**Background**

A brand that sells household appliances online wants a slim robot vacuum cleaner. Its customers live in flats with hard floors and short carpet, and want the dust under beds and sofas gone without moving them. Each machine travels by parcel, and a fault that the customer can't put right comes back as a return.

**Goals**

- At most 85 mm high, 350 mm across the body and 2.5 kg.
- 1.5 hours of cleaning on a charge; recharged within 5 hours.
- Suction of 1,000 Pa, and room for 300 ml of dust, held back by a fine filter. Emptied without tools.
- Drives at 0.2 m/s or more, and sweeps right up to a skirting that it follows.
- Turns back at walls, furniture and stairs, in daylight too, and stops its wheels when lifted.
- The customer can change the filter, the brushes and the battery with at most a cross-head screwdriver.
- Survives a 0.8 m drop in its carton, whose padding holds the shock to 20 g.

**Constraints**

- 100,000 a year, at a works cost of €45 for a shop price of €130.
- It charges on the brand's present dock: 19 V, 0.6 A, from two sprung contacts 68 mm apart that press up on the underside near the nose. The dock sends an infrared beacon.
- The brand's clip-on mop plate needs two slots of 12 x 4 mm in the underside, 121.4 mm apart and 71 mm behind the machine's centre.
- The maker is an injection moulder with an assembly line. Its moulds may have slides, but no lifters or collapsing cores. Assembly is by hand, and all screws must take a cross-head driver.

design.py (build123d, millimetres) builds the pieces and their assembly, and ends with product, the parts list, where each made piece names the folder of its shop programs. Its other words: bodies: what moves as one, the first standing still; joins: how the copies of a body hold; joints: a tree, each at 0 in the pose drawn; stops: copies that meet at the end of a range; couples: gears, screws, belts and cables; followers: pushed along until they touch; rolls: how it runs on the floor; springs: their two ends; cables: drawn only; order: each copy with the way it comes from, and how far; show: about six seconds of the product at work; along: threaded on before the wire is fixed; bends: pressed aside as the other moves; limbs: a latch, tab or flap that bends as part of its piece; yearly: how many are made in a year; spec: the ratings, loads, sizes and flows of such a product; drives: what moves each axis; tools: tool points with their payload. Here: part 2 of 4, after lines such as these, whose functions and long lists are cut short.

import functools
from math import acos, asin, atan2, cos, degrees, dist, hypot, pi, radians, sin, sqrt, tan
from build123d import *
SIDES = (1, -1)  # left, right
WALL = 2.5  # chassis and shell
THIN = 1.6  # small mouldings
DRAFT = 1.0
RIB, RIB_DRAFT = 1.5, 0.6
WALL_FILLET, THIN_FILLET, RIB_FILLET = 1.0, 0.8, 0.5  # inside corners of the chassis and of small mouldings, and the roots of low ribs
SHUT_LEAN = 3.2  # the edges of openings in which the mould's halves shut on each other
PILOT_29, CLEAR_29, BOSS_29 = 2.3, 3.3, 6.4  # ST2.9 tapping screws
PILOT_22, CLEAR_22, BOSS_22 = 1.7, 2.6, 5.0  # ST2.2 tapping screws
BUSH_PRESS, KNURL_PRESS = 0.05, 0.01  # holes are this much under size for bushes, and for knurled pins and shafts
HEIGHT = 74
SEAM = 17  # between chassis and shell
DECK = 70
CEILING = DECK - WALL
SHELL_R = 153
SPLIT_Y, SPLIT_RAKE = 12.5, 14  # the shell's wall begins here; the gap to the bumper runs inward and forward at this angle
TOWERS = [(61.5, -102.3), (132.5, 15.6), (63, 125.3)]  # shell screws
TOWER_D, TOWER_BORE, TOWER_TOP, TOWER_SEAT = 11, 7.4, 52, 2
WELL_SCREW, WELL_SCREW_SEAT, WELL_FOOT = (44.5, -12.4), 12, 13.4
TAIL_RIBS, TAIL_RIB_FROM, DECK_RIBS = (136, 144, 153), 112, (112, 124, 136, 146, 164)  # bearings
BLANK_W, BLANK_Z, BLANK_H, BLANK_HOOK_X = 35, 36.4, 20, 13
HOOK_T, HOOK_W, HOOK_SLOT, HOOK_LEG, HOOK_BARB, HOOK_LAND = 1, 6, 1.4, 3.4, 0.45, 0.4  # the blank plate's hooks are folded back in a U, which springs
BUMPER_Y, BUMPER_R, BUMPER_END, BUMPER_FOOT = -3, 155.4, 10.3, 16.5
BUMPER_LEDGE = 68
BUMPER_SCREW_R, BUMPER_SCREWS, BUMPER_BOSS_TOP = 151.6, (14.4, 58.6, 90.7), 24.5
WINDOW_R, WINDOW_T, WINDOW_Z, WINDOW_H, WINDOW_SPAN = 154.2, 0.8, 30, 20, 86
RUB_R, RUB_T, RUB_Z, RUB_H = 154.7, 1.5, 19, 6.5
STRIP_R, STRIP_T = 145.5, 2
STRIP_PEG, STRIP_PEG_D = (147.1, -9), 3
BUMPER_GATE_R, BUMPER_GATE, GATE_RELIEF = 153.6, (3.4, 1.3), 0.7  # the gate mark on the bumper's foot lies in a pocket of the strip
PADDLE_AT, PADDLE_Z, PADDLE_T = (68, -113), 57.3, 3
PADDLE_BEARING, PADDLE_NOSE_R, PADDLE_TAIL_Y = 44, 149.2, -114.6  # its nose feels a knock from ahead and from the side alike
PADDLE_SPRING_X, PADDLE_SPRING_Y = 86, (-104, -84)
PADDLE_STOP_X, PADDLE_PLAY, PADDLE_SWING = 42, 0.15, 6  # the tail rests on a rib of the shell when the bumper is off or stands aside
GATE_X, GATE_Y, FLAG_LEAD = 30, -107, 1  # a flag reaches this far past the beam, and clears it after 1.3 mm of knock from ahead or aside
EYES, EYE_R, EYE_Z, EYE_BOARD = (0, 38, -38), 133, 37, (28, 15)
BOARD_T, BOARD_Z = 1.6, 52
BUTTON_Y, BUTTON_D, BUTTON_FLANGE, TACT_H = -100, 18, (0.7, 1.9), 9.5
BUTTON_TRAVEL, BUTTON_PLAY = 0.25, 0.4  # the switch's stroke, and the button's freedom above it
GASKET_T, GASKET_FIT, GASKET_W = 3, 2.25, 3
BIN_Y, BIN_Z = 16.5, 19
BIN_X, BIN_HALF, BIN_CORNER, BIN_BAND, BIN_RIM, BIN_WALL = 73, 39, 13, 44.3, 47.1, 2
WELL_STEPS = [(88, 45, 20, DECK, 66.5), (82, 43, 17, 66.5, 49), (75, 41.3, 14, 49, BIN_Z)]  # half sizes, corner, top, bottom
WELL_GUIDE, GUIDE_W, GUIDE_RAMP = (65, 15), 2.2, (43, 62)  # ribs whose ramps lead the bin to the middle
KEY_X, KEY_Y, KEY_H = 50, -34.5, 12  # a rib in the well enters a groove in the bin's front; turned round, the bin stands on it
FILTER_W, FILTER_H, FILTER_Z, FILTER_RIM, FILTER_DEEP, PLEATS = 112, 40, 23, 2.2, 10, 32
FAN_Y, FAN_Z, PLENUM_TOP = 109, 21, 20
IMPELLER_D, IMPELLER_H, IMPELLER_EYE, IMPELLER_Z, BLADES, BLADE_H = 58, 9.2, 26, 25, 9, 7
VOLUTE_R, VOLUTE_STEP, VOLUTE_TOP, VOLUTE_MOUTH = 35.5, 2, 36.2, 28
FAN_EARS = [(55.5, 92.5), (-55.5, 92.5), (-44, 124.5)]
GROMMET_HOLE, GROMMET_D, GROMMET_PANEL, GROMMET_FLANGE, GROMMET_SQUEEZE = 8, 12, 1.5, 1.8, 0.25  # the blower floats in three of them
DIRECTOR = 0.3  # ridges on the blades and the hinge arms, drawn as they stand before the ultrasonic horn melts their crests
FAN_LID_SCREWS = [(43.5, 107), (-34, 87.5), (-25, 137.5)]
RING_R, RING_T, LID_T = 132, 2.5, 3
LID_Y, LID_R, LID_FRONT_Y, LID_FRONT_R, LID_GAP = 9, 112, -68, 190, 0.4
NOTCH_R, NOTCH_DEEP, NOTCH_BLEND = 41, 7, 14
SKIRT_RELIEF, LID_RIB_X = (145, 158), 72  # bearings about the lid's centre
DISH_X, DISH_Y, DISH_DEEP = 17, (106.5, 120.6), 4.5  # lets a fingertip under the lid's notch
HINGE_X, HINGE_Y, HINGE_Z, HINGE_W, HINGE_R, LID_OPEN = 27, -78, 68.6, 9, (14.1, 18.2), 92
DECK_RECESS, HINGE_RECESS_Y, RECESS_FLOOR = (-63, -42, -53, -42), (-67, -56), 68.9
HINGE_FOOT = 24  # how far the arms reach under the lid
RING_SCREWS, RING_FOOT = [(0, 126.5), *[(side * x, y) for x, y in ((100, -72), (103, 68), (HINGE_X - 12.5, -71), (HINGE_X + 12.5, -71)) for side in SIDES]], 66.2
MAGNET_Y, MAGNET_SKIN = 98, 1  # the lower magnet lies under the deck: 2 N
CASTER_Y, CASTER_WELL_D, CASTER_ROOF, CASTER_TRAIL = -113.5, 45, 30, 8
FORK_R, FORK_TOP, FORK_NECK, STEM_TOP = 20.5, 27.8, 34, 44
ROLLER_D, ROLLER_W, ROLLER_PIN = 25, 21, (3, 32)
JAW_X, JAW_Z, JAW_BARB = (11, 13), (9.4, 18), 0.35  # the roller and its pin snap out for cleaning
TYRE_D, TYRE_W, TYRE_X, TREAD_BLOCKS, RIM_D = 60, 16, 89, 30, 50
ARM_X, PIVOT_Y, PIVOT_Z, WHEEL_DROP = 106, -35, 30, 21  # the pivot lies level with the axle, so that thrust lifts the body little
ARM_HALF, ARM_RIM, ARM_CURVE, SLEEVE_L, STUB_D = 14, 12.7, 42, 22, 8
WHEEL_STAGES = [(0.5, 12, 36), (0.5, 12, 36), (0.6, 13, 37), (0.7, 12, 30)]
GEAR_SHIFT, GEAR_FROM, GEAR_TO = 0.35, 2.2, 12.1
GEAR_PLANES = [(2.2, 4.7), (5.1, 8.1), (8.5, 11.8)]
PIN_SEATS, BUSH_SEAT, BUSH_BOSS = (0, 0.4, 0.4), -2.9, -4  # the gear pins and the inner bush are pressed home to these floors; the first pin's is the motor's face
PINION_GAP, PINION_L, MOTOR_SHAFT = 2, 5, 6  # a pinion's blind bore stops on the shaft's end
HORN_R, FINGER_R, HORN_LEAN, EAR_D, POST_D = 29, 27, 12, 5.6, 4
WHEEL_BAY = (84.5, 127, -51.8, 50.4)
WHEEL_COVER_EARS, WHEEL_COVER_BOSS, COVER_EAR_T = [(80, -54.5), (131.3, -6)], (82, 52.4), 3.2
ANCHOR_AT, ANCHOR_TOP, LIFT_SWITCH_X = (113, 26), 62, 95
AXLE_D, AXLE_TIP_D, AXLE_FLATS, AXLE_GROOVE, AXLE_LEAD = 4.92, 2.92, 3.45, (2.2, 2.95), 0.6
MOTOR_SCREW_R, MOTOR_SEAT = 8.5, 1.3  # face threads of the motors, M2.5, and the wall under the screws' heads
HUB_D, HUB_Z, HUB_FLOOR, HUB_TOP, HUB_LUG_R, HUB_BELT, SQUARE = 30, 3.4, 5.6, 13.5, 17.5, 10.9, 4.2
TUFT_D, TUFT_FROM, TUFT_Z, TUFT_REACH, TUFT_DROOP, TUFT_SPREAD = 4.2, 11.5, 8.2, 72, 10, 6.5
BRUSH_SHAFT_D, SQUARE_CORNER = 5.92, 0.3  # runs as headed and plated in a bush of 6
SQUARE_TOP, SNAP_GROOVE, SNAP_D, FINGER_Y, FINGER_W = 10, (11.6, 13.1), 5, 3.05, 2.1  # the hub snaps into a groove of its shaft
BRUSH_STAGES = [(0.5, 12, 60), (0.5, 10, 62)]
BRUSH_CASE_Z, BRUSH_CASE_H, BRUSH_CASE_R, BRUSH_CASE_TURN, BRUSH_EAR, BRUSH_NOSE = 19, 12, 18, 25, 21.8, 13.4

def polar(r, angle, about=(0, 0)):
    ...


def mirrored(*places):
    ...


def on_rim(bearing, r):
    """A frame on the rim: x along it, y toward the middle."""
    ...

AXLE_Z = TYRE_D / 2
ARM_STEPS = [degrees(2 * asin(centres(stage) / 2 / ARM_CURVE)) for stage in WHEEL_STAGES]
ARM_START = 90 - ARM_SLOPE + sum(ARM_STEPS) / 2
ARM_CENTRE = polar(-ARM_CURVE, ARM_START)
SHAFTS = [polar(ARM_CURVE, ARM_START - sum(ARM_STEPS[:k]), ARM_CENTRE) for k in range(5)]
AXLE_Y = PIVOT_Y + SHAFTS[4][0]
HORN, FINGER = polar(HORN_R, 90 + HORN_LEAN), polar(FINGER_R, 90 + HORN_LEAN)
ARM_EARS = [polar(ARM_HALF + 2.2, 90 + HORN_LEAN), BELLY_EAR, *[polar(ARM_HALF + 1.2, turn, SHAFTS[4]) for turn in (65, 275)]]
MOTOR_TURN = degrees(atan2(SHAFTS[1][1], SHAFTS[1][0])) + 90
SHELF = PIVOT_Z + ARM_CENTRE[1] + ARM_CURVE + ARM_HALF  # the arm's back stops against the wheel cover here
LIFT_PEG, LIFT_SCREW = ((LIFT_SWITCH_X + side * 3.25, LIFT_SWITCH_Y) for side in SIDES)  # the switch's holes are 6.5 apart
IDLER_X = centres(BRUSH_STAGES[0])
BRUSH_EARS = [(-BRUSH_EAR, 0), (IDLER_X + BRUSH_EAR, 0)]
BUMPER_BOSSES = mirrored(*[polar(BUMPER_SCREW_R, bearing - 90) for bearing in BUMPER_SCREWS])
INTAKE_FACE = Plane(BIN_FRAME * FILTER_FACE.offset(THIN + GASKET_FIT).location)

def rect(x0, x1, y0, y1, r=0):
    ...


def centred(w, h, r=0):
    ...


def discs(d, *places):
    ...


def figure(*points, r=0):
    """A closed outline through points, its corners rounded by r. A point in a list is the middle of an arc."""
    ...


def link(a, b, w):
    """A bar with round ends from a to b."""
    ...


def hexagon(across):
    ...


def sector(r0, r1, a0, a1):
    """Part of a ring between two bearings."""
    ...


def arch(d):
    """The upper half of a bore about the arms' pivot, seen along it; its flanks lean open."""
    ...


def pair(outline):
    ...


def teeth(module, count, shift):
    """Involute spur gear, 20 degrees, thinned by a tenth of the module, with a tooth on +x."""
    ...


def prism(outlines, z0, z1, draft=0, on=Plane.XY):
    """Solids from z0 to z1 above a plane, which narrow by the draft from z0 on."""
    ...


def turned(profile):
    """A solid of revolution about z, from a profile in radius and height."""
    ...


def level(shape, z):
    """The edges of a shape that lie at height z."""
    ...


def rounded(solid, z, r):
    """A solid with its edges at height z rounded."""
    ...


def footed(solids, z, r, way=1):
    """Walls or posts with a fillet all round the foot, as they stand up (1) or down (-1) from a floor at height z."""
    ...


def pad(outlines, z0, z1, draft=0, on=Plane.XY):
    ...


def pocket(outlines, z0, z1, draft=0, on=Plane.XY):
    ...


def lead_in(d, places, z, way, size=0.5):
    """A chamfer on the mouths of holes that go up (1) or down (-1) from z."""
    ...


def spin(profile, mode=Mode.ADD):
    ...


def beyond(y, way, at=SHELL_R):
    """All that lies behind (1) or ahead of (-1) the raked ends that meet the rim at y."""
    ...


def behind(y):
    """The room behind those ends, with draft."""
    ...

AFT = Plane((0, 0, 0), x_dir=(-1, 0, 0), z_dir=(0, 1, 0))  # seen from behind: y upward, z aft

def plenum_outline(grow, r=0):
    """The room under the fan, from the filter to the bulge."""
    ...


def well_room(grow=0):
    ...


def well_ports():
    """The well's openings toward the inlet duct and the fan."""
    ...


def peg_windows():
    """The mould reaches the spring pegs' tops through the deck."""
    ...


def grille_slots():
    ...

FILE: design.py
def make_top_shell():
    lip, top, towers = RING_R + 0.4, DECK + 1.8, mirrored(*TOWERS)
    tail = figure((0, DECK), (lip, DECK), (lip, top), [143, 70.2], (150.6, 65.7), [151.8, 64.3], (SHELL_R - 0.8, 62.5), (SHELL_R, SEAM), (SHELL_R - WALL, SEAM), (SHELL_R - WALL - 0.8, 62.5),
                  (149.2, 64), [142.4, 68.1], (lip + 2, 69.4), (lip + 1.9, CEILING), (0, CEILING))
    nose = figure((0, DECK), (lip, DECK), (lip, BUMPER_LEDGE), (140.2, BUMPER_LEDGE), (140.3, 62), (138.3, 62), (138.2, BUMPER_LEDGE - WALL), (lip - WALL, BUMPER_LEDGE - WALL), (lip - WALL, CEILING), (0, CEILING))
    end_wall = figure((142.6, SEAM), (SHELL_R - 1, SEAM), (SHELL_R - 1.8, 63), (149.8, 65), (143, 69), (lip + 0.5, 70.8), (lip + 0.5, 66), (138.6, 66), (138.6, 62), (140.2, 62))
    with BuildPart() as shell:
        add(turned(nose) - behind(SPLIT_Y))
        add(turned(tail) & behind(SPLIT_Y))
        add(turned(end_wall) & behind(SPLIT_Y) - behind(SPLIT_Y + WALL))

        # Bin well, open toward the inlet duct and the fan
        for step, outside in zip(WELL_STEPS, well_room(WALL)):
            add([outside, *footed([outside], step[3] - WALL, WALL_FILLET, -1)])
        add([rounded(inside, step[4], WALL_FILLET) for step, inside in zip(WELL_STEPS, well_room())], mode=Mode.SUBTRACT)
        middle, (foot, head) = Pos(0, BIN_Y), GUIDE_RAMP
        guides = [middle * Pos(0, side * WELL_GUIDE[1]) * centred(180, GUIDE_W) for side in SIDES] + pair(middle * Pos(WELL_GUIDE[0], 0) * centred(GUIDE_W, 110))
        gap = well_room(1)[1] + well_room(1)[2] - prism(middle * bin_outline(0.25), BIN_Z + BIN_BAND, BIN_Z - 2, DRAFT) - prism(middle * bin_outline(9.5), head, foot, 28)
        add([solid for guide in prism(guides, BIN_Z - 0.5, head - 0.2, RIB_DRAFT * 0.85) for solid in (gap & guide).solids()])
        pad(middle * rect(KEY_X - 1, KEY_X + 1, -BIN_HALF - 3, KEY_Y), BIN_Z - 0.5, BIN_Z + KEY_H, RIB_DRAFT)
        add(well_ports(), mode=Mode.SUBTRACT)
        pad(discs(BOSS_29, *mirrored(WELL_SCREW)), SEAM, WELL_FOOT, DRAFT)
        pocket(discs(2, *mirrored(WELL_SCREW)), WELL_FOOT, BIN_Z)
        pocket(discs(8, (0, BIN_Y)), BIN_Z, BIN_Z - 0.6)  # clears the bin's gate mark
        pocket([rect(*DECK_RECESS, 1.5), *pair(rect(HINGE_X - 9.5, HINGE_X + 9.5, *HINGE_RECESS_Y, 1))], DECK, RECESS_FLOOR)

        # Grilles, and the seat of the blank plate
        add(grille_slots(), mode=Mode.SUBTRACT)
        add(blank_skin(0.3, SHELL_R + 1), mode=Mode.SUBTRACT)
        pocket(Pos(0, BLANK_Z) * centred(2 * BLANK_HOOK_X, BLANK_H - 6, 1), SHELL_R, SHELL_R - 5, on=AFT)

        # Hinge saddles, and the bosses of ring, paddles, magnet and screws
        pad(pair(rect(HINGE_X - 11, HINGE_X + 11, HINGE_Y - 3, HINGE_Y + 3, 1)), CEILING, HINGE_Z - 3)
        pad([rib for bearing in DECK_RIBS for rib in pair(on_rim(bearing, 0) * rect(-RIB / 2, RIB / 2, -RING_R - 1, -TAIL_RIB_FROM + 12))], CEILING, CEILING - 4.5, RIB_DRAFT)
        pad(sector(RING_R - 16, RING_R - 16 + RIB, 108, 252), CEILING, CEILING - 4, RIB_DRAFT)
        pad(discs(9.4, *RING_SCREWS), CEILING, RING_FOOT - THIN, DRAFT)
        pad(discs(9.4, (0, MAGNET_Y)), CEILING, DECK - MAGNET_SKIN - 2.4, DRAFT)
        pad(rect(-DISH_X - 1, DISH_X + 1, DISH_Y[0] - 1, DISH_Y[1] + 1, 6.5), CEILING, DECK - DISH_DEEP - 2, 20)
        posts = prism(discs(BOSS_29 + 0.3, *towers), DECK - 0.4, TOWER_TOP, RIB_DRAFT)
        add(posts + footed([post for post in posts if post.center().Y < 0], CEILING, WALL_FILLET, -1))
        pad(discs(8, *mirrored(PADDLE_AT)), CEILING, PADDLE_Z + PADDLE_T + 2.7, DRAFT)
        pad(discs(BOSS_22, *mirrored(PADDLE_AT)), PADDLE_Z + PADDLE_T + 2.7, PADDLE_Z - 0.1, RIB_DRAFT)
        x, y, z = PADDLE_SPRING_X, PADDLE_SPRING_Y[1], PADDLE_Z + PADDLE_T / 2
        pad(pair(rect(x - 4.2, x + 4.2, y - 0.09, y + 2)), CEILING, z - 3.6, RIB_DRAFT)
        add(peg_windows(), mode=Mode.SUBTRACT)
        pad(pair(rect(x - 2, x + 2, y - 3.5, y + 0.5)), z - 1.2, z + 1.2)
        stop = PADDLE_TAIL_Y + 1.8 + PADDLE_PLAY - 0.1
        pad(pair(rect(PADDLE_STOP_X - 2, PADDLE_STOP_X + 2, stop, stop + 2)), CEILING, PADDLE_Z + 0.5, RIB_DRAFT)
        pocket(pair(rect(HINGE_X - HINGE_W / 2 - 0.4, HINGE_X + HINGE_W / 2 + 0.4, HINGE_Y - 3.8, HINGE_Y + HINGE_FOOT + 0.8)), DECK, 60)
        saddle = figure((HINGE_Y - 1.35, DECK), (HINGE_Y - 1.35, HINGE_Z), [HINGE_Y, HINGE_Z - 1.35], (HINGE_Y + 1.35, HINGE_Z), (HINGE_Y + 1.35, DECK))
        for side in SIDES:
            pocket(saddle, side * (HINGE_X - 9.3), side * (HINGE_X + 9.3), on=Plane.YZ)
        pocket(discs(BOSS_22 + 0.6, *RING_SCREWS), DECK, RING_FOOT, DRAFT)
        pocket(discs(CLEAR_22, *RING_SCREWS), DECK, 60)
        pocket(discs(6.2, (0, MAGNET_Y)), 60, DECK - MAGNET_SKIN)
        pocket(rect(-DISH_X, DISH_X, *DISH_Y, 5.5), DECK, DECK - DISH_DEEP, 20)
        pocket(discs(3.2, (0, BUTTON_Y)), DECK, 60)
        pocket(discs(PILOT_29, *towers), TOWER_TOP, CEILING - 0.5, RIB_DRAFT)
        pocket(discs(PILOT_22, *mirrored(PADDLE_AT)), PADDLE_Z - 1, 66.5, RIB_DRAFT)
    return shell.part


def blank_skin(grow, outside=SHELL_R - 0.3):
    """The outer millimetre of the shell's wall, where the blank plate lies."""
    band = turned(figure((SHELL_R - 1.2, SEAM), (outside + 0.3, SEAM), (outside - 0.5, 62.5), (SHELL_R - 2, 62.5)))
    return band & prism(Pos(0, BLANK_Z) * centred(BLANK_W + 2 * grow, BLANK_H + 2 * grow, 2 + grow), SHELL_R + 2, SHELL_R - 5, on=AFT)[0]


HOOK_SHOULDER, HOOK_R = sqrt((SHELL_R - WALL - 0.4) ** 2 - BLANK_HOOK_X**2) - 0.1, HOOK_SLOT / 2 + HOOK_T
HOOK_BEND, HOOK_Z = (BLANK_HOOK_X - 0.1 - HOOK_R, HOOK_SHOULDER - HOOK_LEG), (BLANK_Z - HOOK_W / 2, BLANK_Z + HOOK_W / 2)


def make_blank_plate():
    (x, y), root, nose = HOOK_BEND, SHELL_R - 1.3, HOOK_SHOULDER + 0.5
    flank, barb = x + HOOK_R, x + HOOK_R + HOOK_BARB
    hook = figure((x - HOOK_R - 0.1, root), (x - HOOK_R, y), [x, y - HOOK_R], (flank, y), (barb, HOOK_SHOULDER - HOOK_LAND), (barb, HOOK_SHOULDER), (flank, HOOK_SHOULDER), (flank, nose), (x, nose), (x, root))
    with BuildPart() as plate:
        pad(pair(hook), *HOOK_Z)
        pocket(pair(link(HOOK_BEND, (x, SHELL_R), HOOK_SLOT)), *HOOK_Z, RIB_DRAFT)
        add(blank_skin(-0.2))
        fillet(plate.edges(Select.NEW), RIB_FILLET)
    return plate.part


def lid_outline(grow, front=0):
    return discs(2 * (LID_R + grow), (0, LID_Y)) & discs(2 * (LID_FRONT_R + grow), (0, LID_FRONT_Y + LID_FRONT_R + front))


def make_trim_ring():
    under = HEIGHT - RING_T
    with BuildPart() as ring:
        spin(figure((0, DECK), (RING_R, DECK), (RING_R - 0.05, HEIGHT - 2), [RING_R - 0.65, HEIGHT - 0.6], (RING_R - 2.05, HEIGHT), (0, HEIGHT)))
        pocket(discs(2 * (RING_R - 1.8)) - lid_outline(THIN), DECK, under)
        pocket(lid_outline(0.08), HEIGHT + 0.5, DECK - 0.1, DRAFT)
        pad(discs(BOSS_22, *RING_SCREWS), under, RING_FOOT, DRAFT)
        pocket(discs(PILOT_22, *RING_SCREWS), RING_FOOT, under + 0.5, RIB_DRAFT)
        pad(discs(3, *mirrored((HINGE_X - 7, HINGE_Y), (HINGE_X + 7, HINGE_Y))), under, DECK)  # keep the hinge pins down
        pocket(discs(BUTTON_D + 0.5, (0, BUTTON_Y)), DECK, HEIGHT)
        pocket(discs(BUTTON_D + 4, (0, BUTTON_Y)), DECK, DECK + BUTTON_FLANGE[1] + BUTTON_PLAY)
    return ring.part


def make_lid():
    under = HEIGHT - LID_T
    notch_y = LID_Y + LID_R - NOTCH_DEEP + NOTCH_R
    with BuildPart() as lid:
        with BuildSketch(mode=Mode.PRIVATE) as plan:
            add(lid_outline(-LID_GAP, 0.7) - discs(2 * NOTCH_R, (0, notch_y)))
            fillet(plan.vertices().filter_by(lambda corner: corner.Y > LID_R and abs(corner.X) > 1), NOTCH_BLEND)
        pad(plan.sketch, DECK, HEIGHT, DRAFT)
        fillet(lid.faces().sort_by(Axis.Z)[-1].edges(), 0.8)
        pocket(discs(2 * (LID_R - LID_GAP - THIN), (0, LID_Y)), DECK, under)
        pocket([Pos(0, LID_Y) * relief for relief in pair(sector(LID_R - 4, LID_R + 1, *SKIRT_RELIEF))] + [rect(-24, 24, LID_R, 130)], DECK, under)
        pocket(discs(2 * (NOTCH_R + 3), (0, notch_y)), under, under + 1.4, 65)  # the bevel that a fingertip lifts by
        pad(discs(8.6, (0, MAGNET_Y)), under, DECK + 0.2)
        pocket(discs(6.2, (0, MAGNET_Y)), DECK, DECK + 2.2)
        y0, y1 = HINGE_Y + 14, HINGE_Y + HINGE_FOOT
        seat = rect(HINGE_X - HINGE_W / 2 - 1.3, HINGE_X + HINGE_W / 2 + 1.3, y0 + 4.5, y1 + 1.3) - rect(HINGE_X - HINGE_W / 2 - 0.1, HINGE_X + HINGE_W / 2 + 0.1, y0, y1 + 0.1)
        pad(pair(seat), under, under - 0.7)  # locates the hinge arms for welding
        pad(rect(-LID_RIB_X, LID_RIB_X, y1 + 1, y1 + 2.4), under, under - 0.5)
    return lid.part


def make_hinge_arm():
    """A gooseneck about the hinge line: x aft, y upward. Its leg stops against the ring when the lid is open."""
    (r0, r1), under, leg = HINGE_R, HEIGHT - LID_T - HINGE_Z, DECK - HINGE_Z
    foot = under - DIRECTOR
    with BuildSketch() as side:
        add(sector(r0, r1, 90 - LID_OPEN, 110) & rect(-30, 30, -30, foot))
        add(Rot(0, 0, -LID_OPEN) * (rect(0, 20, -2 * leg, leg) & discs(2 * r1)))
        add(rect(r1 - 2, HINGE_FOOT, under - 4, foot))
        Circle(2.8)
    with BuildPart() as arm:
        pad(side.sketch, 0, HINGE_W / 2, RIB_DRAFT)
        pad(side.sketch, 0, -HINGE_W / 2, RIB_DRAFT)
        director = figure((-0.5, foot - 0.1), (0.5, foot - 0.1), (0.1, under), (-0.1, under))
        pad([Pos(HINGE_FOOT - 1.5 - 2.4 * k, 0) * director for k in range(4)], 0.5 - HINGE_W / 2, HINGE_W / 2 - 0.5)
        pocket(discs(2.5 - KNURL_PRESS), -HINGE_W, HINGE_W)
        for way in SIDES:
            lead_in(2.5 - KNURL_PRESS, [(0, 0)], way * HINGE_W / 2, -way, 0.3)
    return arm.part


def make_start_button():
    r, top, (low, high) = BUTTON_D / 2, HEIGHT - DECK, BUTTON_FLANGE
    foot = BOARD_Z + BOARD_T + TACT_H - DECK
    with BuildPart() as button:
        spin(figure((0, top), (r - 0.6, top), (r, top - 0.6), (r, high), (r + 1.5, high), (r + 1.5, low), (r - 1.5, low), (r - 1.55, top - 2.2), (1.35, top - 2.2), (1.25, foot), (0, foot)))
    return button.part


# Bumper, about its own centre

def bumper_end():
    return prism(beyond(BUMPER_END + 0.2, -1, BUMPER_R), 0, HEIGHT, RIB_DRAFT)[0]


def bumper_band(r, z, h, span):
    """A recess round the bumper, its ledges sloped to leave the slide."""
    band = turned(figure((r, z - 0.15), (r + 3, z - 0.9), (r + 3, z + h + 0.9), (r, z + h + 0.15)))
    return band & prism(rect(-170, 170, -170, -r * cos(radians(span)) + 0.3), 0, HEIGHT)[0]


def make_bumper():
    inner, lip, top = BUMPER_R - WALL, RING_R + 2.5, DECK + 1.8
    with BuildPart() as bumper:
        spin(figure((BUMPER_R, BUMPER_FOOT), (BUMPER_R - 0.7, 62.5), [BUMPER_R - 1.1, 64.3], (153.1, 65.7), [145.5, 70.2], (lip, top), (lip - 0.05, BUMPER_LEDGE + 0.1), (lip + 1.8, BUMPER_LEDGE + 0.1),
                    (lip + 1.9, 69.5), [144.9, 68.1], (151.7, 64), (inner - 0.7, 62.5), (inner, BUMPER_FOOT)))
        relief = figure((-6, BUMPER_BOSS_TOP), (-0.03, BUMPER_BOSS_TOP), (-0.63, 62.5), (-1.15, 64), [-3.5, 65.9], (-6, 67.3))  # the ends run straight inside, to let the bosses' slide out
        end = Pos(inner, -2) * Rot(0, 0, -DRAFT) * prism(relief, 0, -BUMPER_END - 5, on=Plane.XZ)[0]
        add([end, end.mirror(Plane.YZ)], mode=Mode.SUBTRACT)
        pad(discs(5.2, *BUMPER_BOSSES), BUMPER_BOSS_TOP, BUMPER_FOOT, RIB_DRAFT)
        add(bumper_end(), mode=Mode.INTERSECT)
        add([bumper_band(WINDOW_R, WINDOW_Z, WINDOW_H, WINDOW_SPAN), bumper_band(RUB_R, RUB_Z, RUB_H, WINDOW_SPAN)], mode=Mode.SUBTRACT)
        for bearing in EYES:  # openings behind the window; a tooth in each keeps the window's glare from the receiver
            x, y = polar(BUMPER_R, bearing - 90)
            half = 14 * cos(radians(bearing))
            pocket(rect(-x - half, -x + half, EYE_Z - 3, EYE_Z + 10, 2) - rect(-x - 1.8, -x + 1.8, EYE_Z - 6, EYE_Z + 5.4), y - 12, y + 14, RIB_DRAFT, AFT)
        pocket(discs(PILOT_22, *BUMPER_BOSSES), BUMPER_FOOT, BUMPER_BOSS_TOP - 1.5, RIB_DRAFT)
    return bumper.part


def make_bumper_window():
    with BuildPart() as window:
        pad(sector(WINDOW_R, WINDOW_R + WINDOW_T, -WINDOW_SPAN, WINDOW_SPAN), 0, WINDOW_H)
    return window.part


def make_rubbing_strip():
    with BuildPart() as strip:
        pad(sector(RUB_R, RUB_R + RUB_T, -WINDOW_SPAN, WINDOW_SPAN), 0, RUB_H)
    return strip.part


def strip_hole(grow):
    """Inside the bumper's strip, with a bay at each drop sensor."""
    r = STRIP_R + grow
    bays = [(0, 149.3, 6.2, 9.3), (74.6, 151, 6.4, 8.8), (-74.6, 151, 6.4, 8.8)]  # bearing, radius, half angles at its top and its mouth
    points = []
    for bearing, top, narrow, wide in sorted(bays):
        at, spread = bearing - 90, grow / 5
        points += [polar(r, at - wide - spread), polar(top + grow, at - narrow - spread), list(polar(top + grow, at)), polar(top + grow, at + narrow + spread), polar(r, at + wide + spread), list(polar(r, at + wide + 10))]
    return figure(*points)


def make_bumper_strip():
    under = BUMPER_FOOT - STRIP_T
    with BuildPart() as strip:
        spin(figure((140, under), (BUMPER_R - 1.2, under), [BUMPER_R - 0.35, under + 0.35], (BUMPER_R, under + 1.2), (BUMPER_R, BUMPER_FOOT), (140, BUMPER_FOOT)))
        pad(strip_hole(THIN), under, under - 1.2)
        pocket(strip_hole(0), under - 2, BUMPER_FOOT + 1)
        pocket(beyond(BUMPER_END, 1, BUMPER_R), 0, 30)
        pad(discs(STRIP_PEG_D, *mirrored(STRIP_PEG)), BUMPER_FOOT, SEAM + WALL + 0.4)  # keep the bumper from sliding off
        pocket(Pos(0, -BUMPER_GATE_R) * centred(BUMPER_GATE[0] + 2.6, BUMPER_GATE[1] + 0.9, 0.5), BUMPER_FOOT, BUMPER_FOOT - GATE_RELIEF)
        pocket(discs(4.8, *BUMPER_BOSSES), under - 2, under + 0.5)
        pocket(discs(CLEAR_22, *BUMPER_BOSSES), under, BUMPER_FOOT)
    return strip.part


def make_left_paddle():
    """. The bumper pushes its nose, and the flag on its tail leaves a light gate."""
    x, y = PADDLE_AT
    nose = polar(PADDLE_NOSE_R, PADDLE_BEARING - 90, (-x, BUMPER_Y - y))
    seat, flag, tail = (PADDLE_SPRING_X - x, PADDLE_SPRING_Y[0] - y), (GATE_X - x, GATE_Y + FLAG_LEAD - y), PADDLE_TAIL_Y - y
    with BuildPart() as paddle:
        with BuildSketch():
            Circle(4.5)
            add([link((0, 0), nose, 4), discs(6, nose), link((0, tail), (flag[0], tail), 3.6)])
            add([rect(seat[0] - 1.5, seat[0] + 1.5, 1.5, seat[1]), rect(seat[0] - 4, seat[0] + 4, seat[1] - 2, seat[1]), rect(seat[0] - 1.9, seat[0] + 1.9, seat[1], seat[1] + 3.5)])
            add(rect(flag[0] - 0.7, flag[0] + 0.7, tail, flag[1]))
        extrude(amount=PADDLE_T)
        pad(rect(flag[0] - 0.7, flag[0] + 0.7, flag[1] - 7, flag[1]), PADDLE_T, PADDLE_T + 1.5)
        pad(discs(8), PADDLE_T, PADDLE_T + 2.5)
        pocket(discs(BOSS_22 + 0.1), 0, PADDLE_T + 2.5)
        lead_in(BOSS_22 + 0.1, [(0, 0)], PADDLE_T + 2.5, -1, 0.4)
    return paddle.part


def make_right_paddle():
    with BuildPart() as paddle:
        add(make_left_paddle().mirror(Plane.YZ))
    return paddle.part


# Gear arms and wheels: z runs outboard from the arm's inner face

def arm_outline(half):
    end = ARM_START - sum(ARM_STEPS)
    outer, inner = ([polar(ARM_CURVE + way * half, a, ARM_CENTRE) for a in (ARM_START, (ARM_START + end) / 2, end)] for way in SIDES)
    return figure(outer[0], list(outer[1]), outer[2], list(polar(half, end - 90, SHAFTS[4])), inner[2], list(inner[1]), inner[0], list(polar(half, ARM_START + 90)))


def arm_lugs():
    tip = EAR_D / 2 + 0.4
    horn = Rot(0, 0, HORN_LEAN) * figure((6, 10), (tip, HORN_R), [0, HORN_R + tip], (-tip, HORN_R), (-6, 10))
    return [horn, discs(EAR_D, *ARM_EARS[1:])]


@functools.cache
def make_left_arm_case():
    axle = SHAFTS[4]
    with BuildPart() as case:
        loft([arm_outline(ARM_HALF), Pos(0, 0, ARM_RIM) * arm_outline(ARM_HALF - 0.25)], ruled=True)
        pad(arm_lugs(), 0, THIN, DRAFT)
        pad(discs(EAR_D - 0.3, *ARM_EARS), THIN, ARM_RIM, RIB_DRAFT)
        add(footed(prism(discs(POST_D, HORN), THIN, ARM_RIM, RIB_DRAFT), THIN, THIN_FILLET))  # the spring's post, whose tip stands in the lid
        pad(discs(CLEAR_22 - 0.1, HORN), ARM_RIM, ARM_RIM + THIN)
        pad(Rot(0, 0, HORN_LEAN) * rect(-1.4, 1.4, ARM_HALF - 1, HORN_R), THIN, 3.3, DRAFT)
        room = loft([Pos(0, 0, THIN) * arm_outline(ARM_HALF - 1.93), Pos(0, 0, ARM_RIM) * arm_outline(ARM_HALF - 1.7)], ruled=True, mode=Mode.PRIVATE)
        add(rounded(room.solid(), THIN, THIN_FILLET), mode=Mode.SUBTRACT)
        tube = prism(discs(2 * ARM_HALF - 0.04), 0, -SLEEVE_L, RIB_DRAFT)  # the motor's sleeve is the inner pivot
        add(tube)
        add(footed(tube, 0, THIN_FILLET, -1)[0] & prism(figure((0, 0), polar(30, -30), polar(30, 45), polar(30, 120)), 0, -2)[0])
        pad([Rot(0, 0, turn) * rect(ARM_HALF - 1, ARM_HALF + 1.3, -0.9, 0.9) for turn in (130, 250)], 0, WHEEL_BAY[0] + THIN + 0.35 - ARM_X, RIB_DRAFT)
        pad([Rot(0, 0, turn) * rect(ARM_HALF - 1, ARM_HALF + 1.3, -0.9, 0.9) for turn in (130, 250)], 0, THIN)
        add(rounded(prism(discs(25), -SLEEVE_L, 0, RIB_DRAFT)[0], 0, THIN_FILLET), mode=Mode.SUBTRACT)
        add(footed(prism(discs(4.1, FINGER), 0, -9, RIB_DRAFT), 0, THIN_FILLET, -1))  # works the lift switch
        add(footed(prism(discs(12.6, axle), 0, BUSH_BOSS, DRAFT), 0, THIN_FILLET, -1))
        pad(discs(4.4, *SHAFTS[2:4]), 0, PIN_SEATS[1] - 0.9)
        add(footed(prism(discs(25, axle) - discs(22, axle), 0, -2.8), 0, RIB_FILLET, -1))  # labyrinth
        pad(discs(4.6, *SHAFTS[1:4]) + discs(12.2, axle), THIN, GEAR_FROM - 0.1, 10)
        pocket(discs(9 - BUSH_PRESS, axle), BUSH_SEAT, GEAR_FROM)
        pocket(discs(9.05, axle), GEAR_FROM, -0.4, DRAFT)
        pocket(discs(6, axle), BUSH_SEAT, BUSH_BOSS, DRAFT)
        lead_in(9 - BUSH_PRESS, [axle], GEAR_FROM - 0.1, -1)
        for at, seat in zip(SHAFTS[1:], PIN_SEATS):
            pocket(discs(2 - KNURL_PRESS, at), seat, GEAR_FROM)
        lead_in(2 - KNURL_PRESS, SHAFTS[1:4], GEAR_FROM - 0.1, -1, 0.3)
        motor_screws = [polar(way * MOTOR_SCREW_R, MOTOR_TURN) for way in SIDES]
        pocket(discs(6.5) + discs(2.7, *motor_screws), 0, THIN)
        pocket(discs(5.4, *motor_screws), MOTOR_SEAT, THIN)
        pocket(discs(PILOT_22, *ARM_EARS), ARM_RIM, THIN, RIB_DRAFT)
    return case.part


@functools.cache
def make_left_arm_lid():
    axle, top = SHAFTS[4], ARM_RIM + THIN
    shoulder = WHEEL_BAY[1] - THIN - 0.35 - ARM_X
    with BuildPart() as lid:
        pad(arm_outline(ARM_HALF) + arm_lugs(), ARM_RIM, top)
        pad(arm_outline(ARM_HALF - 1.8) - arm_outline(ARM_HALF - 3), ARM_RIM, ARM_RIM - 0.7)  # centres it on the case
        pad(discs(4.6, *SHAFTS[1:4]), ARM_RIM, GEAR_TO + 0.2)
        pad(Rot(0, 0, HORN_LEAN) * rect(-0.8, 0.8, 4.5, ARM_HALF - 0.5), top, top + 2, DRAFT)
        pad(discs(5, *SHAFTS[1:4]), top, top + 1.4)
        pad(discs(9.4, axle), top, ARM_RIM + 5.1, DRAFT)
        pad(discs(11), top, shoulder, DRAFT)
        pad([Rot(0, 0, 45 + 90 * k) * rect(4.5, ARM_HALF - 1.5, -0.65, 0.65) for k in range(4)], top, top + 3, DRAFT)  # stiffen the outer pivot
        pad(discs(STUB_D), shoulder, shoulder + 2.6)
        pocket(discs(STUB_D - 3), ARM_RIM, shoulder + 1, DRAFT)
        pocket(discs(6 - BUSH_PRESS, axle), ARM_RIM, ARM_RIM + 4)
        lead_in(6 - BUSH_PRESS, [axle], ARM_RIM, 1)
        pocket(discs(2.1, *SHAFTS[1:4]), GEAR_TO, top + 0.3)
        lead_in(2.1, SHAFTS[1:4], GEAR_TO + 0.2, 1, 0.4)
        pocket(discs(CLEAR_22, HORN, *ARM_EARS), ARM_RIM, top)
    return lid.part


def make_right_arm_case():
    with BuildPart() as case:
        add(make_left_arm_case().mirror(Plane.XZ))
    return case.part


def make_right_arm_lid():
    with BuildPart() as lid:
        add(make_left_arm_lid().mirror(Plane.XZ))
    return lid.part


def pinion_of(stage):
    return teeth(stage[0], stage[1], GEAR_SHIFT)


def wheel_of(stage):
    return teeth(stage[0], stage[2], -GEAR_SHIFT)


def make_motor_pinion():
    with BuildPart() as pinion:
        pad(pinion_of(WHEEL_STAGES[0]), 0, PINION_L)
        pocket(discs(2 - KNURL_PRESS), 0, MOTOR_SHAFT - PINION_GAP)
        lead_in(2 - KNURL_PRESS, [(0, 0)], 0, 1, 0.3)
    return pinion.part


def cluster_gear(stage, wheel_span, pinion_span):
    """The wheel of one stage and the pinion of the next, on one hub."""
    with BuildPart() as gear:
        pad(discs(4.4), GEAR_FROM, GEAR_TO, RIB_DRAFT)
        pad(wheel_of(WHEEL_STAGES[stage]), *wheel_span)
        pad(pinion_of(WHEEL_STAGES[stage + 1]), *pinion_span)
        pocket(discs(2.1), GEAR_FROM, GEAR_TO)
        lead_in(2.1, [(0, 0)], GEAR_FROM, 1, 0.3)
    return gear.part


def make_first_gear():
    return cluster_gear(0, GEAR_PLANES[0], (GEAR_PLANES[0][1], GEAR_PLANES[1][1] + 0.2))


def make_second_gear():
    return cluster_gear(1, GEAR_PLANES[1], (GEAR_PLANES[1][1], GEAR_TO))


def make_third_gear():
    return cluster_gear(2, GEAR_PLANES[2], (GEAR_FROM, GEAR_PLANES[2][0]))


def make_axle_gear():
    top = GEAR_PLANES[1][1] - 0.2
    with BuildPart() as gear:
        pad(wheel_of(WHEEL_STAGES[3]), GEAR_FROM, top)
        pocket(discs(15.6) - discs(8), top, top - 2.9)
        pocket(discs(9.6), GEAR_FROM, AXLE_GROOVE[1] + 0.15)  # clears the axle's clip
        pocket(discs(AXLE_D - 0.04), GEAR_FROM, AXLE_SQUARE[0])
        pocket(centred(AXLE_FLATS - 0.03, AXLE_FLATS - 0.03), GEAR_FROM, top)
    return gear.part


AXLE_HEAD = (TYRE_X + 0.3 - ARM_X, TYRE_X + 2.8 - ARM_X)
AXLE_SQUARE, AXLE_END = (AXLE_GROOVE[1] + 1.25, GEAR_PLANES[1][1] - 0.2), ARM_RIM + 3.6


def make_wheel_axle():
    """: a hexagon drives the hub, a square carries the last gear, and the groove takes a DIN 6799 4 clip, which bears on the inner bush."""
    with BuildPart() as axle:
        pad(hexagon(8), *AXLE_HEAD)
        pad(discs(AXLE_D), AXLE_HEAD[1], AXLE_SQUARE[0])
        pad(centred(AXLE_FLATS, AXLE_FLATS), *AXLE_SQUARE)
        r, top = AXLE_D / 2, AXLE_SQUARE[1]
        spin(figure((r - AXLE_LEAD, top), (r + 1, top), (r + 1, top - AXLE_LEAD - 1)), Mode.SUBTRACT)  # leads the square into the gear
        pad(discs(AXLE_TIP_D), top, AXLE_END)
        pocket(discs(AXLE_D + 1) - discs(4), *AXLE_GROOVE)
        chamfer(axle.edges().group_by(Axis.Z)[-1], 0.3)
    return axle.part


def tyre_keys():
    return [Rot(0, 0, 60 * k) * rect(RIM_D / 2 - 1, RIM_D / 2 + 1.2, -1, 1) for k in range(6)]

def make_wheel_hub():
    r, nave = RIM_D / 2, ARM_X - TYRE_X + BUSH_BOSS - 1.2
    with BuildPart() as hub:
        spin(figure((0, 0), (r + 1.6, 0), (r + 1.6, 1.2), (r + 0.12, 1.2), (r - 0.03, TYRE_W), (r - 1.7, TYRE_W), (r - 1.85, 1.8), (15.2, 1.8), (15.05, TYRE_W), (13.6, TYRE_W), (13.45, 1.8),
                    (6.6, 1.8), (6.5, 4.5), (4.6, 4.5), (4.5, nave), (0, nave)))
        pad([Rot(0, 0, 60 * k) * rect(14.3, r - 1, -0.65, 0.65) for k in range(6)], 1.8, 11, RIB_DRAFT)
        fillet(level(hub, 1.8) + hub.edges().filter_by(lambda edge: abs(edge.center().Z - 6.4) < 0.1), THIN_FILLET)  # the web's corners and the spokes' ends
        pad(tyre_keys(), 1.2, TYRE_W - 3, RIB_DRAFT)
        pocket(hexagon(8.05), 0, AXLE_HEAD[1] + ARM_X - TYRE_X)
        spin(figure((0, 0), (AXLE_D / 2 - 0.02, 0), (AXLE_D / 2 - 0.02, 6), (AXLE_D / 2 + 0.05, nave), (0, nave)), Mode.SUBTRACT)
        lead_in(AXLE_D - 0.04, [(0, 0)], AXLE_HEAD[1] + ARM_X - TYRE_X, 1, 0.3)
    return hub.part


def make_tyre():
    r, rim, pitch = TYRE_D / 2, RIM_D / 2, 360 / TREAD_BLOCKS
    with BuildPart() as tyre:
        spin(figure((rim + 1.7, 0), (r - 1.2, 0), (r - 0.15, 1), (r, TYRE_W / 2), (r - 0.15, TYRE_W - 1), (r - 1.2, TYRE_W), (rim - 0.03, TYRE_W), (rim + 0.12, 1.2), (rim + 1.7, 1.2)))
        groove = figure((r - 1.4, -0.7), (r + 1, -1.3), (r + 1, 1.3), (r - 1.4, 0.7))
        pocket([Rot(0, 0, pitch * (k + 0.25)) * groove for k in range(TREAD_BLOCKS)], 0, TYRE_W / 2 - 0.8)
        pocket([Rot(0, 0, pitch * (k + 0.75)) * groove for k in range(TREAD_BLOCKS)], TYRE_W, TYRE_W / 2 + 0.8)
        pocket(tyre_keys(), 1.2, TYRE_W - 3, RIB_DRAFT)
    return tyre.part


def make_felt_washer():
    with BuildPart() as washer:
        pad(discs(12) - discs(5), 0, 1.5)
    return washer.part


def pivot_seats(reach):
    """The left cover's halves of the two pivots, which reach this far beyond its walls."""
    x0, x1 = WHEEL_BAY[:2]
    return prism(arch(2 * ARM_HALF + 0.1), x0 - reach, x0 + 3, on=Plane.YZ) + prism(arch(STUB_D + 0.3), x1 - 3, x1 + reach, on=Plane.YZ)


@functools.cache
def make_left_wheel_cover():
    """. It closes the wheel bay and both pivots, and carries the spring's anchor and the lift switch."""
    x0, x1, y0, y1 = WHEEL_BAY
    top = SHELF + THIN

    def hood(inset):
        """The bay's walls and roof, and the drum over the tyre."""
        r, roof = THIN + THIN_FILLET - inset, top - inset
        bay = rounded(prism(rect(x0 + inset, x1 - inset, y0 + inset, y1 - inset, 3 - inset), PIVOT_Z, roof, RIB_DRAFT)[0], roof, r)
        drum = prism(discs(TYRE_D + 6.4 - 2 * inset, (AXLE_Y, AXLE_Z)), 80, 115, on=Plane.YZ)[0] & prism(rect(x0 + inset, ARM_X + 2.2 - inset, -60, 60), PIVOT_Z, 70, RIB_DRAFT)[0]
        rims = drum.edges().filter_by(lambda edge: edge.center().Z > PIVOT_Z + 1)
        return [bay, (drum.solid().fillet(r, rims) & prism(rect(0, 150, -60, 60), SHELF - 3, 70)[0]).solid()]

    with BuildPart() as cover:
        bay, drum = hood(0)
        add([bay, drum])
        add(footed([drum], top, THIN_FILLET)[0] & prism(rect(x0 + 3, x1, y0, y1), top, 70)[0])
        add(footed(prism(discs(BOSS_22, ANCHOR_AT), top, ANCHOR_TOP, RIB_DRAFT), top, THIN_FILLET))
        pad([link(WHEEL_COVER_EARS[0], (x0 + 2, y0 + 2), 7), link(WHEEL_COVER_EARS[1], (x1 - 1, WHEEL_COVER_EARS[1][1]), 7)], PIVOT_Z, PIVOT_Z + COVER_EAR_T, DRAFT)
        pad(link(WHEEL_COVER_BOSS, (x0 + 1.5, y1 - 1.5), BOSS_29 - 0.4), PIVOT_Z, PIVOT_Z + 10, DRAFT)
        add(hood(THIN), mode=Mode.SUBTRACT)
        corners = [(x1 - 3, y0 + 3), (x1 - 3, y1 - 3), (x0 + 3, y1 - 3)]  # pegs in three corners of the bay locate it
        pad(discs(3.6, *corners), SHELF + 0.2, PIVOT_Z, RIB_DRAFT)
        pad(discs(2.7, *corners), PIVOT_Z, PIVOT_Z - 3, 8)
        pocket(rect(ARM_X - 10, ARM_X + 17, PIVOT_Y - 11, PIVOT_Y + 11, 1.5), SHELF - 1, top + 1)
        add(pivot_seats(1), mode=Mode.SUBTRACT)
        pad(discs(1.9, LIFT_PEG), top, top + 4)
        pad(discs(4.4, LIFT_SCREW), SHELF, SHELF - 3.2, DRAFT)
        pocket(discs(1.5, LIFT_SCREW), SHELF - 4, top)
        pocket(discs(PILOT_22, ANCHOR_AT), ANCHOR_TOP, top, RIB_DRAFT)
        pocket(discs(CLEAR_29, *WHEEL_COVER_EARS), PIVOT_Z, PIVOT_Z + COVER_EAR_T)
        pocket(discs(PILOT_29, WHEEL_COVER_BOSS), PIVOT_Z, PIVOT_Z + 8.5)
    return cover.part


def make_right_wheel_cover():
    with BuildPart() as cover:
        add(make_left_wheel_cover().mirror(Plane.YZ))
    return cover.part


# Side brush drives, about the brush's axis. The motor stands over the output; the idler lies on +x.

BRUSH_RIM = BRUSH_CASE_Z + BRUSH_CASE_H
BRUSH_GEAR_Z = (BRUSH_CASE_Z + 2.1, BRUSH_CASE_Z + 5.7)
IDLER_Z = (BRUSH_RIM - 3.9, BRUSH_RIM - 1.4)
BRUSH_BUSH_Z, IDLER_PIN_Z = BRUSH_GEAR_Z[0] - 6.1, BRUSH_CASE_Z + 0.5  # the floors that the bush and the pin are pressed home to


def brush_case_outline(grow):
    return link((0, 0), (IDLER_X, 0), 2 * (BRUSH_CASE_R + grow))


def brush_ears():
    return [link(ear, (ear[0] * 0.6, 0), 7.4) for ear in BRUSH_EARS]


def make_brush_case():
    floor = BRUSH_CASE_Z + THIN
    with BuildPart() as case:
        pad(brush_case_outline(0), BRUSH_RIM - THIN, BRUSH_CASE_Z, RIB_DRAFT)
        fillet(level(case, BRUSH_CASE_Z), THIN + THIN_FILLET)
        pad(brush_case_outline(0) + brush_ears(), BRUSH_RIM - THIN, BRUSH_RIM)
        pocket(brush_case_outline(-1.45), BRUSH_RIM, floor, RIB_DRAFT)
        fillet(level(case, floor), THIN_FILLET)
        pad(discs(BRUSH_NOSE), BRUSH_CASE_Z, HUB_TOP + 0.3, DRAFT)
        pad(discs(5.5, (IDLER_X, 0)), BRUSH_CASE_Z, BRUSH_CASE_Z - 0.4)
        pad(discs(BRUSH_NOSE) + discs(4.6, (IDLER_X, 0)), floor, BRUSH_GEAR_Z[0] - 0.1)
        pocket(discs(10 - BUSH_PRESS), BRUSH_BUSH_Z, BRUSH_RIM)
        pocket(discs(6.6), HUB_TOP, BRUSH_BUSH_Z)
        lead_in(10 - BUSH_PRESS, [(0, 0)], BRUSH_GEAR_Z[0] - 0.1, -1)
        pocket(discs(2 - KNURL_PRESS, (IDLER_X, 0)), IDLER_PIN_Z, BRUSH_RIM)
        lead_in(2 - KNURL_PRESS, [(IDLER_X, 0)], BRUSH_GEAR_Z[0] - 0.1, -1, 0.3)
        pocket(discs(CLEAR_29, *BRUSH_EARS), BRUSH_CASE_Z, BRUSH_RIM)
    return case.part


def make_brush_case_lid():
    top = BRUSH_RIM + THIN
    with BuildPart() as lid:
        pad(brush_case_outline(0) + brush_ears(), BRUSH_RIM, top)
        pad(brush_case_outline(-1.55) - brush_case_outline(-2.8), BRUSH_RIM, BRUSH_RIM - 0.9)
        pad(discs(4.6, (IDLER_X, 0)), BRUSH_RIM, IDLER_Z[1] + 0.2)
        pad(discs(3, polar(8, 150), polar(8, 210)), BRUSH_RIM, BRUSH_GEAR_Z[1] + 0.2, DRAFT)  # keep the output gear down
        pocket(discs(2.05, (IDLER_X, 0)), IDLER_Z[1], top - 0.9)
        lead_in(2.05, [(IDLER_X, 0)], IDLER_Z[1] + 0.2, 1, 0.4)
        pocket(discs(6.5) + discs(2.7, (0, MOTOR_SCREW_R), (0, -MOTOR_SCREW_R)) + discs(CLEAR_29, *BRUSH_EARS), BRUSH_RIM, top)
        pocket(discs(5.4, (0, MOTOR_SCREW_R), (0, -MOTOR_SCREW_R)), BRUSH_RIM, top - MOTOR_SEAT)
    return lid.part


def make_brush_idler():
    with BuildPart() as gear:
        pad(pinion_of(BRUSH_STAGES[1]), BRUSH_GEAR_Z[0], IDLER_Z[0])
        pad(wheel_of(BRUSH_STAGES[0]), *IDLER_Z)
        pocket(discs(25) - discs(7), IDLER_Z[0], IDLER_Z[0] + 0.9)
        pocket(discs(2.1), BRUSH_GEAR_Z[0], IDLER_Z[1])
    return gear.part


def make_brush_gear():
    with BuildPart() as gear:
        pad(wheel_of(BRUSH_STAGES[1]), *BRUSH_GEAR_Z)
        pocket(discs(25) - discs(12), BRUSH_GEAR_Z[0], BRUSH_GEAR_Z[0] + 1.6)
        pocket(hexagon(7.55), BRUSH_GEAR_Z[1], BRUSH_GEAR_Z[1] - 2)
        pocket(discs(BRUSH_SHAFT_D - 0.06), *BRUSH_GEAR_Z)
    return gear.part


def make_brush_shaft():
    with BuildPart() as shaft:
        pad(hexagon(7.5), BRUSH_GEAR_Z[1] - 2, BRUSH_GEAR_Z[1])  # drives it; a knurl under this head keeps it in its gear
        pad(discs(BRUSH_SHAFT_D), SQUARE_TOP, BRUSH_GEAR_Z[1] - 2)
        pocket(discs(7) - discs(SNAP_D), *SNAP_GROOVE)
        pad(centred(SQUARE, SQUARE, SQUARE_CORNER), HUB_Z + 0.4, SQUARE_TOP)
    return shaft.part


TUFT_FRAMES = [Rot(0, 0, 120 * k) * Pos(TUFT_FROM, 0, TUFT_Z) * Rot(0, 90 + TUFT_DROOP, 0) for k in range(3)]


def finger_band():
    """The hub's snap fingers lie between these faces, which lean toward their barbs."""
    return prism(centred(FINGER_W, 12), HUB_FLOOR, HUB_TOP, SHUT_LEAN)[0]


def make_brush_hub(drilled=True):
    r, floor, socket = HUB_D / 2, HUB_FLOOR, SQUARE + 0.1
    lugs = [Rot(0, 0, 120 * k) * rect(TUFT_FROM - 2.7, HUB_LUG_R, -3.5, 3.5, 1) for k in range(3)]
    hollow = turned(figure((r - 1.7, HUB_TOP), (r - 1.85, HUB_Z + 3.7), (r - 3.2, HUB_Z + 2.4), (5, floor), (0, floor), (0, HUB_TOP)))
    (low, high), barb = SNAP_GROOVE, SNAP_D / 2 + 0.1
    finger = figure((FINGER_Y, floor), (FINGER_Y + 1.15, floor), (FINGER_Y + 1, high), (FINGER_Y, high), (barb, low + 0.7), (barb, low + 0.4), (FINGER_Y, low))
    with BuildPart() as hub:
        spin(figure((0, HUB_Z + 0.9), (4, HUB_Z + 0.9), (4, HUB_Z), (6.5, HUB_Z), (7.5, HUB_Z + 0.5), (r - 3, HUB_Z + 0.7), [r - 1, HUB_Z + 1.6], (r - 0.1, HUB_Z + 3.7), (r, HUB_BELT), (r - 0.05, HUB_TOP), (0, HUB_TOP)))
        pad(lugs, HUB_BELT, HUB_Z + 0.6, DRAFT)
        add(hollow - prism(lugs, HUB_Z, HUB_BELT, DRAFT), mode=Mode.SUBTRACT)
        pocket([Rot(0, 0, 120 * k) * rect(TUFT_FROM - 0.6, HUB_LUG_R - 2.2, -1.2, 1.2) for k in range(3)], HUB_TOP, TUFT_Z - 1.6, DRAFT)  # cores out the lugs
        if drilled:
            hole = turned(figure((0, -TUFT_D / 2 / tan(radians(59))), (TUFT_D / 2, 0), (TUFT_D / 2, 9), (0, 9)))
            add([frame * hole for frame in TUFT_FRAMES], mode=Mode.SUBTRACT)
        pocket(centred(socket, socket) + centred(FINGER_W, 2 * FINGER_Y), HUB_Z, floor)
        pad(pair(rect(socket / 2, socket / 2 + 2.4, -2, 2)), floor, SQUARE_TOP, RIB_DRAFT)  # the square drives these cheeks
        add([one & finger_band() for one in prism(pair(finger), -FINGER_W, FINGER_W, on=Plane.YZ)])
    return hub.part


def make_tuft():
    """Nylon filaments, which the floor bends up by 4 mm, drawn as thirteen straight strands that fan out from the anchored end."""
    root, reach = 6.5, (TUFT_REACH - TUFT_FROM) / cos(radians(TUFT_DROOP))
    rows = [(0, (-2, -1, 0, 1, 2)), (0.9, (-1.5, -0.5, 0.5, 1.5)), (-0.9, (-1.7, -0.7, 0.3, 1.3))]
    with BuildPart() as tuft:
        pad(discs(TUFT_D + 0.09), 0, root)
        lift = Vector(0.9 + (reach * sin(radians(TUFT_DROOP)) - TUFT_Z + 0.4) / cos(radians(TUFT_DROOP)), 0, 0)
        strands = [(Vector(x, 0.82 * k, root - 0.5), Vector(x, TUFT_SPREAD * k / 2, reach) - lift) for x, row in rows for k in row]
        add([Solid.make_cylinder(0.39, (b - a).length, Plane(a, z_dir=b - a)) for a, b in strands])
    return tuft.part


# Caster, about its swivel axis

FORK_POCKET = rect(-ROLLER_W / 2 - 0.5, ROLLER_W / 2 + 0.5, CASTER_TRAIL - ROLLER_D / 2 - 1.2, 30, 2)


def jaw_windows():
    """The mould reaches the jaws' barbs through the fork's roof."""
    (x0, x1), half, barb = JAW_X, ROLLER_PIN[0] / 2 + 0.05, ROLLER_D / 2 - 1.2
    grow = (FORK_TOP - barb) * tan(radians(SHUT_LEAN))
    windows = prism(pair(rect(x0 - grow, x1 + grow, CASTER_TRAIL - half - grow, CASTER_TRAIL + half + grow)), FORK_TOP, barb, SHUT_LEAN)
    between = prism(centred(2 * x1 + 1.1, 2 * FORK_R), FORK_TOP, barb, RIB_DRAFT)[0]
    return [(window & between).solid() for window in windows]


def make_caster_fork():
    roof, axle, slot = FORK_TOP - 1.8, ROLLER_D / 2, ROLLER_PIN[0] / 2 + 0.05
    (x0, x1), (tip, root), y = JAW_X, JAW_Z, CASTER_TRAIL
    flank = [(slot + (z - axle + 1.2) * tan(radians(SHUT_LEAN)), z) for z in (root, axle - 0.5)]
    jaw = figure(*flank, (slot - 0.05 - JAW_BARB, axle - 1.05), (slot - 0.05 - JAW_BARB, axle - 1.4), (slot + 0.2, tip), (slot + 1.2, tip), (slot + 1.6, root))
    with BuildPart() as fork:
        spin(figure((0, 6), (9, 6), [16.4, 7.6], (FORK_R - 0.9, 10.6), [FORK_R - 0.45, 11.5], (FORK_R - 0.3, 12.5), (FORK_R, roof), (FORK_R, FORK_TOP), (0, FORK_TOP)))
        hollow = turned(figure((0, 7.8), (9, 7.8), [15.2, 9.1], (FORK_R - 2.2, 12.3), (FORK_R - 1.8, FORK_TOP), (0, FORK_TOP)))
        cheeks = rect(-ROLLER_W / 2 - 2.6, ROLLER_W / 2 + 2.6, y - ROLLER_D / 2 - 3.2, 30) + rect(-x1 - 2.4, x1 + 2.4, y - 5.6, 30) + rect(-30, 30, y - 3.3, 30)
        add(hollow - prism(cheeks, 5, FORK_TOP + 1, RIB_DRAFT)[0], mode=Mode.SUBTRACT)
        pocket(pair(figure((x1 + 1.3, y - 6), (18.4, y - 6), (16.7, y), (14.7, y + 3.3), (x1 + 1.3, y + 3.3))), FORK_TOP, root + 1.5, RIB_DRAFT)
        pocket(pair(figure((x1 + 2.3, y - 4), (17.8, y - 4), (16.6, y), (x1 + 2.3, y + 2))), root + 1.5, axle + 3.2, RIB_DRAFT)
        pad(discs(8.4), roof, FORK_NECK, DRAFT)
        pocket(FORK_POCKET, 5, roof, RIB_DRAFT)
        pocket(rect(-x1 - 1.1, x1 + 1.1, y - slot - 2.5, y + slot + 2.5), 5, root, RIB_DRAFT)
        pocket(rect(-ROLLER_PIN[1] / 2 - 0.25, ROLLER_PIN[1] / 2 + 0.25, y - slot - 0.1, y + slot + 0.1), 5, axle + ROLLER_PIN[0] / 2, RIB_DRAFT)  # the pin's ends bear in these notches
        add(jaw_windows(), mode=Mode.SUBTRACT)
        jaws = prism([Pos(y, 0) * one for one in pair(jaw)], -FORK_R, FORK_R, on=Plane.YZ)
        add([one & cheek for one in jaws for cheek in prism(pair(rect(x0, x1, -FORK_R, FORK_R)), root, tip, RIB_DRAFT)])
        pocket(discs(3.96), roof, FORK_NECK)
        lead_in(3.96, [(0, 0)], roof, 1, 0.3)
    return fork.part


def make_caster_roller():
    r, half = ROLLER_D / 2, ROLLER_W / 2

    def crown(z, inset=0):
        return r - inset - 2.6 * (z / half) ** 2, z

    with BuildPart() as roller:
        spin(figure((1.6, 2.5), (1.6, -2.5), (1.68, -half), (3.4, -half), (3.55, -1), (r - 4.4, -1), (r - 4.1, -half), crown(-half), [r, 0], crown(half), (r - 4.1, half), (r - 4.4, 1), (3.55, 1), (3.4, half), (1.68, half)))
    return roller.part


STEM_GROOVE, STEM_L = STEM_TOP + 0.2 - (FORK_TOP - 1.8), STEM_TOP + 2.4 - (FORK_TOP - 1.8)


def make_caster_stem():
    """. The groove takes a DIN 6799 3.2 clip."""
    with BuildPart() as stem:
        spin(figure((0, -1.3), (3.2, -1.3), (3.2, 0), (2, 0), (2, STEM_GROOVE), (1.6, STEM_GROOVE), (1.6, STEM_GROOVE + 0.65), (2, STEM_GROOVE + 0.65), (2, STEM_L - 0.3), (1.7, STEM_L), (0, STEM_L)))
    return stem.part


# Fan

def volute_outline(grow, mouth):
    """A spiral of two half circles round the fan's axis, ending in a nozzle that points aft."""
    small, large, step = VOLUTE_R - VOLUTE_STEP + grow, VOLUTE_R + VOLUTE_STEP + grow, VOLUTE_STEP
    tongue = 20 - grow
    points = [(tongue, sqrt(small**2 - (tongue + step) ** 2)), [-step, small], (-step - small, 0), [step, -large], (step + large, 0), (step + large, mouth), (tongue, mouth)]
    return Pos(0, FAN_Y) * figure(*points)


def toward_fan(at, share):
    return at[0] * share, FAN_Y + (at[1] - FAN_Y) * share


def intake_hood(inset):
    top, r = 63.8 - inset, 1.8 + THIN_FILLET - inset
    hood = (prism(rect(inset - 58, 58 - inset, 50, 69.4 - inset), FAN_Z, top, RIB_DRAFT)[0] - prism(centred(140, 140), inset, -20, on=INTAKE_FACE)[0]).solid()
    return hood.fillet(r, hood.edges().filter_by(lambda edge: edge.center().Z > FAN_Z + 1 and (inset or edge.center().Y > 61)))  # the gasket's face stays square


def make_fan_housing():
    floor = FAN_Z + 1.8
    with BuildPart() as housing:
        ears = [link(ear, toward_fan(ear, 0.6), GROMMET_D + 3) for ear in FAN_EARS]
        plate = plenum_outline(2.2) + volute_outline(1.8, VOLUTE_MOUTH + 3) + ears + [link(at, toward_fan(at, 0.8), BOSS_22 + 1) for at in FAN_LID_SCREWS]
        webs = [rect(-12, 16, 68.5, 74), rect(13, 19.5, FAN_Y + VOLUTE_MOUTH - 2, FAN_Y + VOLUTE_MOUTH + 2.9)]
        walls = prism([volute_outline(1.7, VOLUTE_MOUTH + 2.9), *[link(at, toward_fan(at, 0.8), BOSS_22 + 0.4) for at in FAN_LID_SCREWS], *webs], floor, VOLUTE_TOP, RIB_DRAFT)
        pad(plate, FAN_Z, floor)
        add(footed([*walls, intake_hood(0)], floor, THIN_FILLET)[0] & prism(plate, floor, VOLUTE_TOP + 1)[0])
        add(intake_hood(0))
        add(rounded(prism(volute_outline(0, VOLUTE_MOUTH + 6), VOLUTE_TOP, floor, RIB_DRAFT)[0], floor, THIN_FILLET), mode=Mode.SUBTRACT)
        add(intake_hood(1.8), mode=Mode.SUBTRACT)
        pocket(centred(FILTER_W - 2 * GASKET_W, FILTER_H - 2 * GASKET_W, 3), 2.5, -1, on=INTAKE_FACE)
        pocket(discs(IMPELLER_EYE, (0, FAN_Y)) + discs(GROMMET_HOLE, *FAN_EARS), FAN_Z, floor)
        pocket(discs(GROMMET_D + 0.6, *FAN_EARS), FAN_Z + GROMMET_PANEL, floor)
        pocket(discs(PILOT_22, *FAN_LID_SCREWS), VOLUTE_TOP, floor + 2, RIB_DRAFT)
    return housing.part


def make_fan_lid():
    top = VOLUTE_TOP + 1.8
    with BuildPart() as lid:
        ears = [link(at, toward_fan(at, 0.8), 6) for at in FAN_LID_SCREWS]
        pad((volute_outline(1.6, VOLUTE_MOUTH + 2.8) + ears) & rect(-60, 60, 69.7, 160), VOLUTE_TOP, top)
        pad(volute_outline(-0.15, VOLUTE_MOUTH + 2) - volute_outline(-1.4, VOLUTE_MOUTH + 6), VOLUTE_TOP, VOLUTE_TOP - 1)
        pocket(discs(10.1, (0, FAN_Y)) + discs(2.7, *mirrored((MOTOR_SCREW_R, FAN_Y))) + discs(CLEAR_22, *FAN_LID_SCREWS), VOLUTE_TOP, top)
        pocket(discs(5.4, *mirrored((MOTOR_SCREW_R, FAN_Y))), VOLUTE_TOP, top - MOTOR_SEAT)
    return lid.part
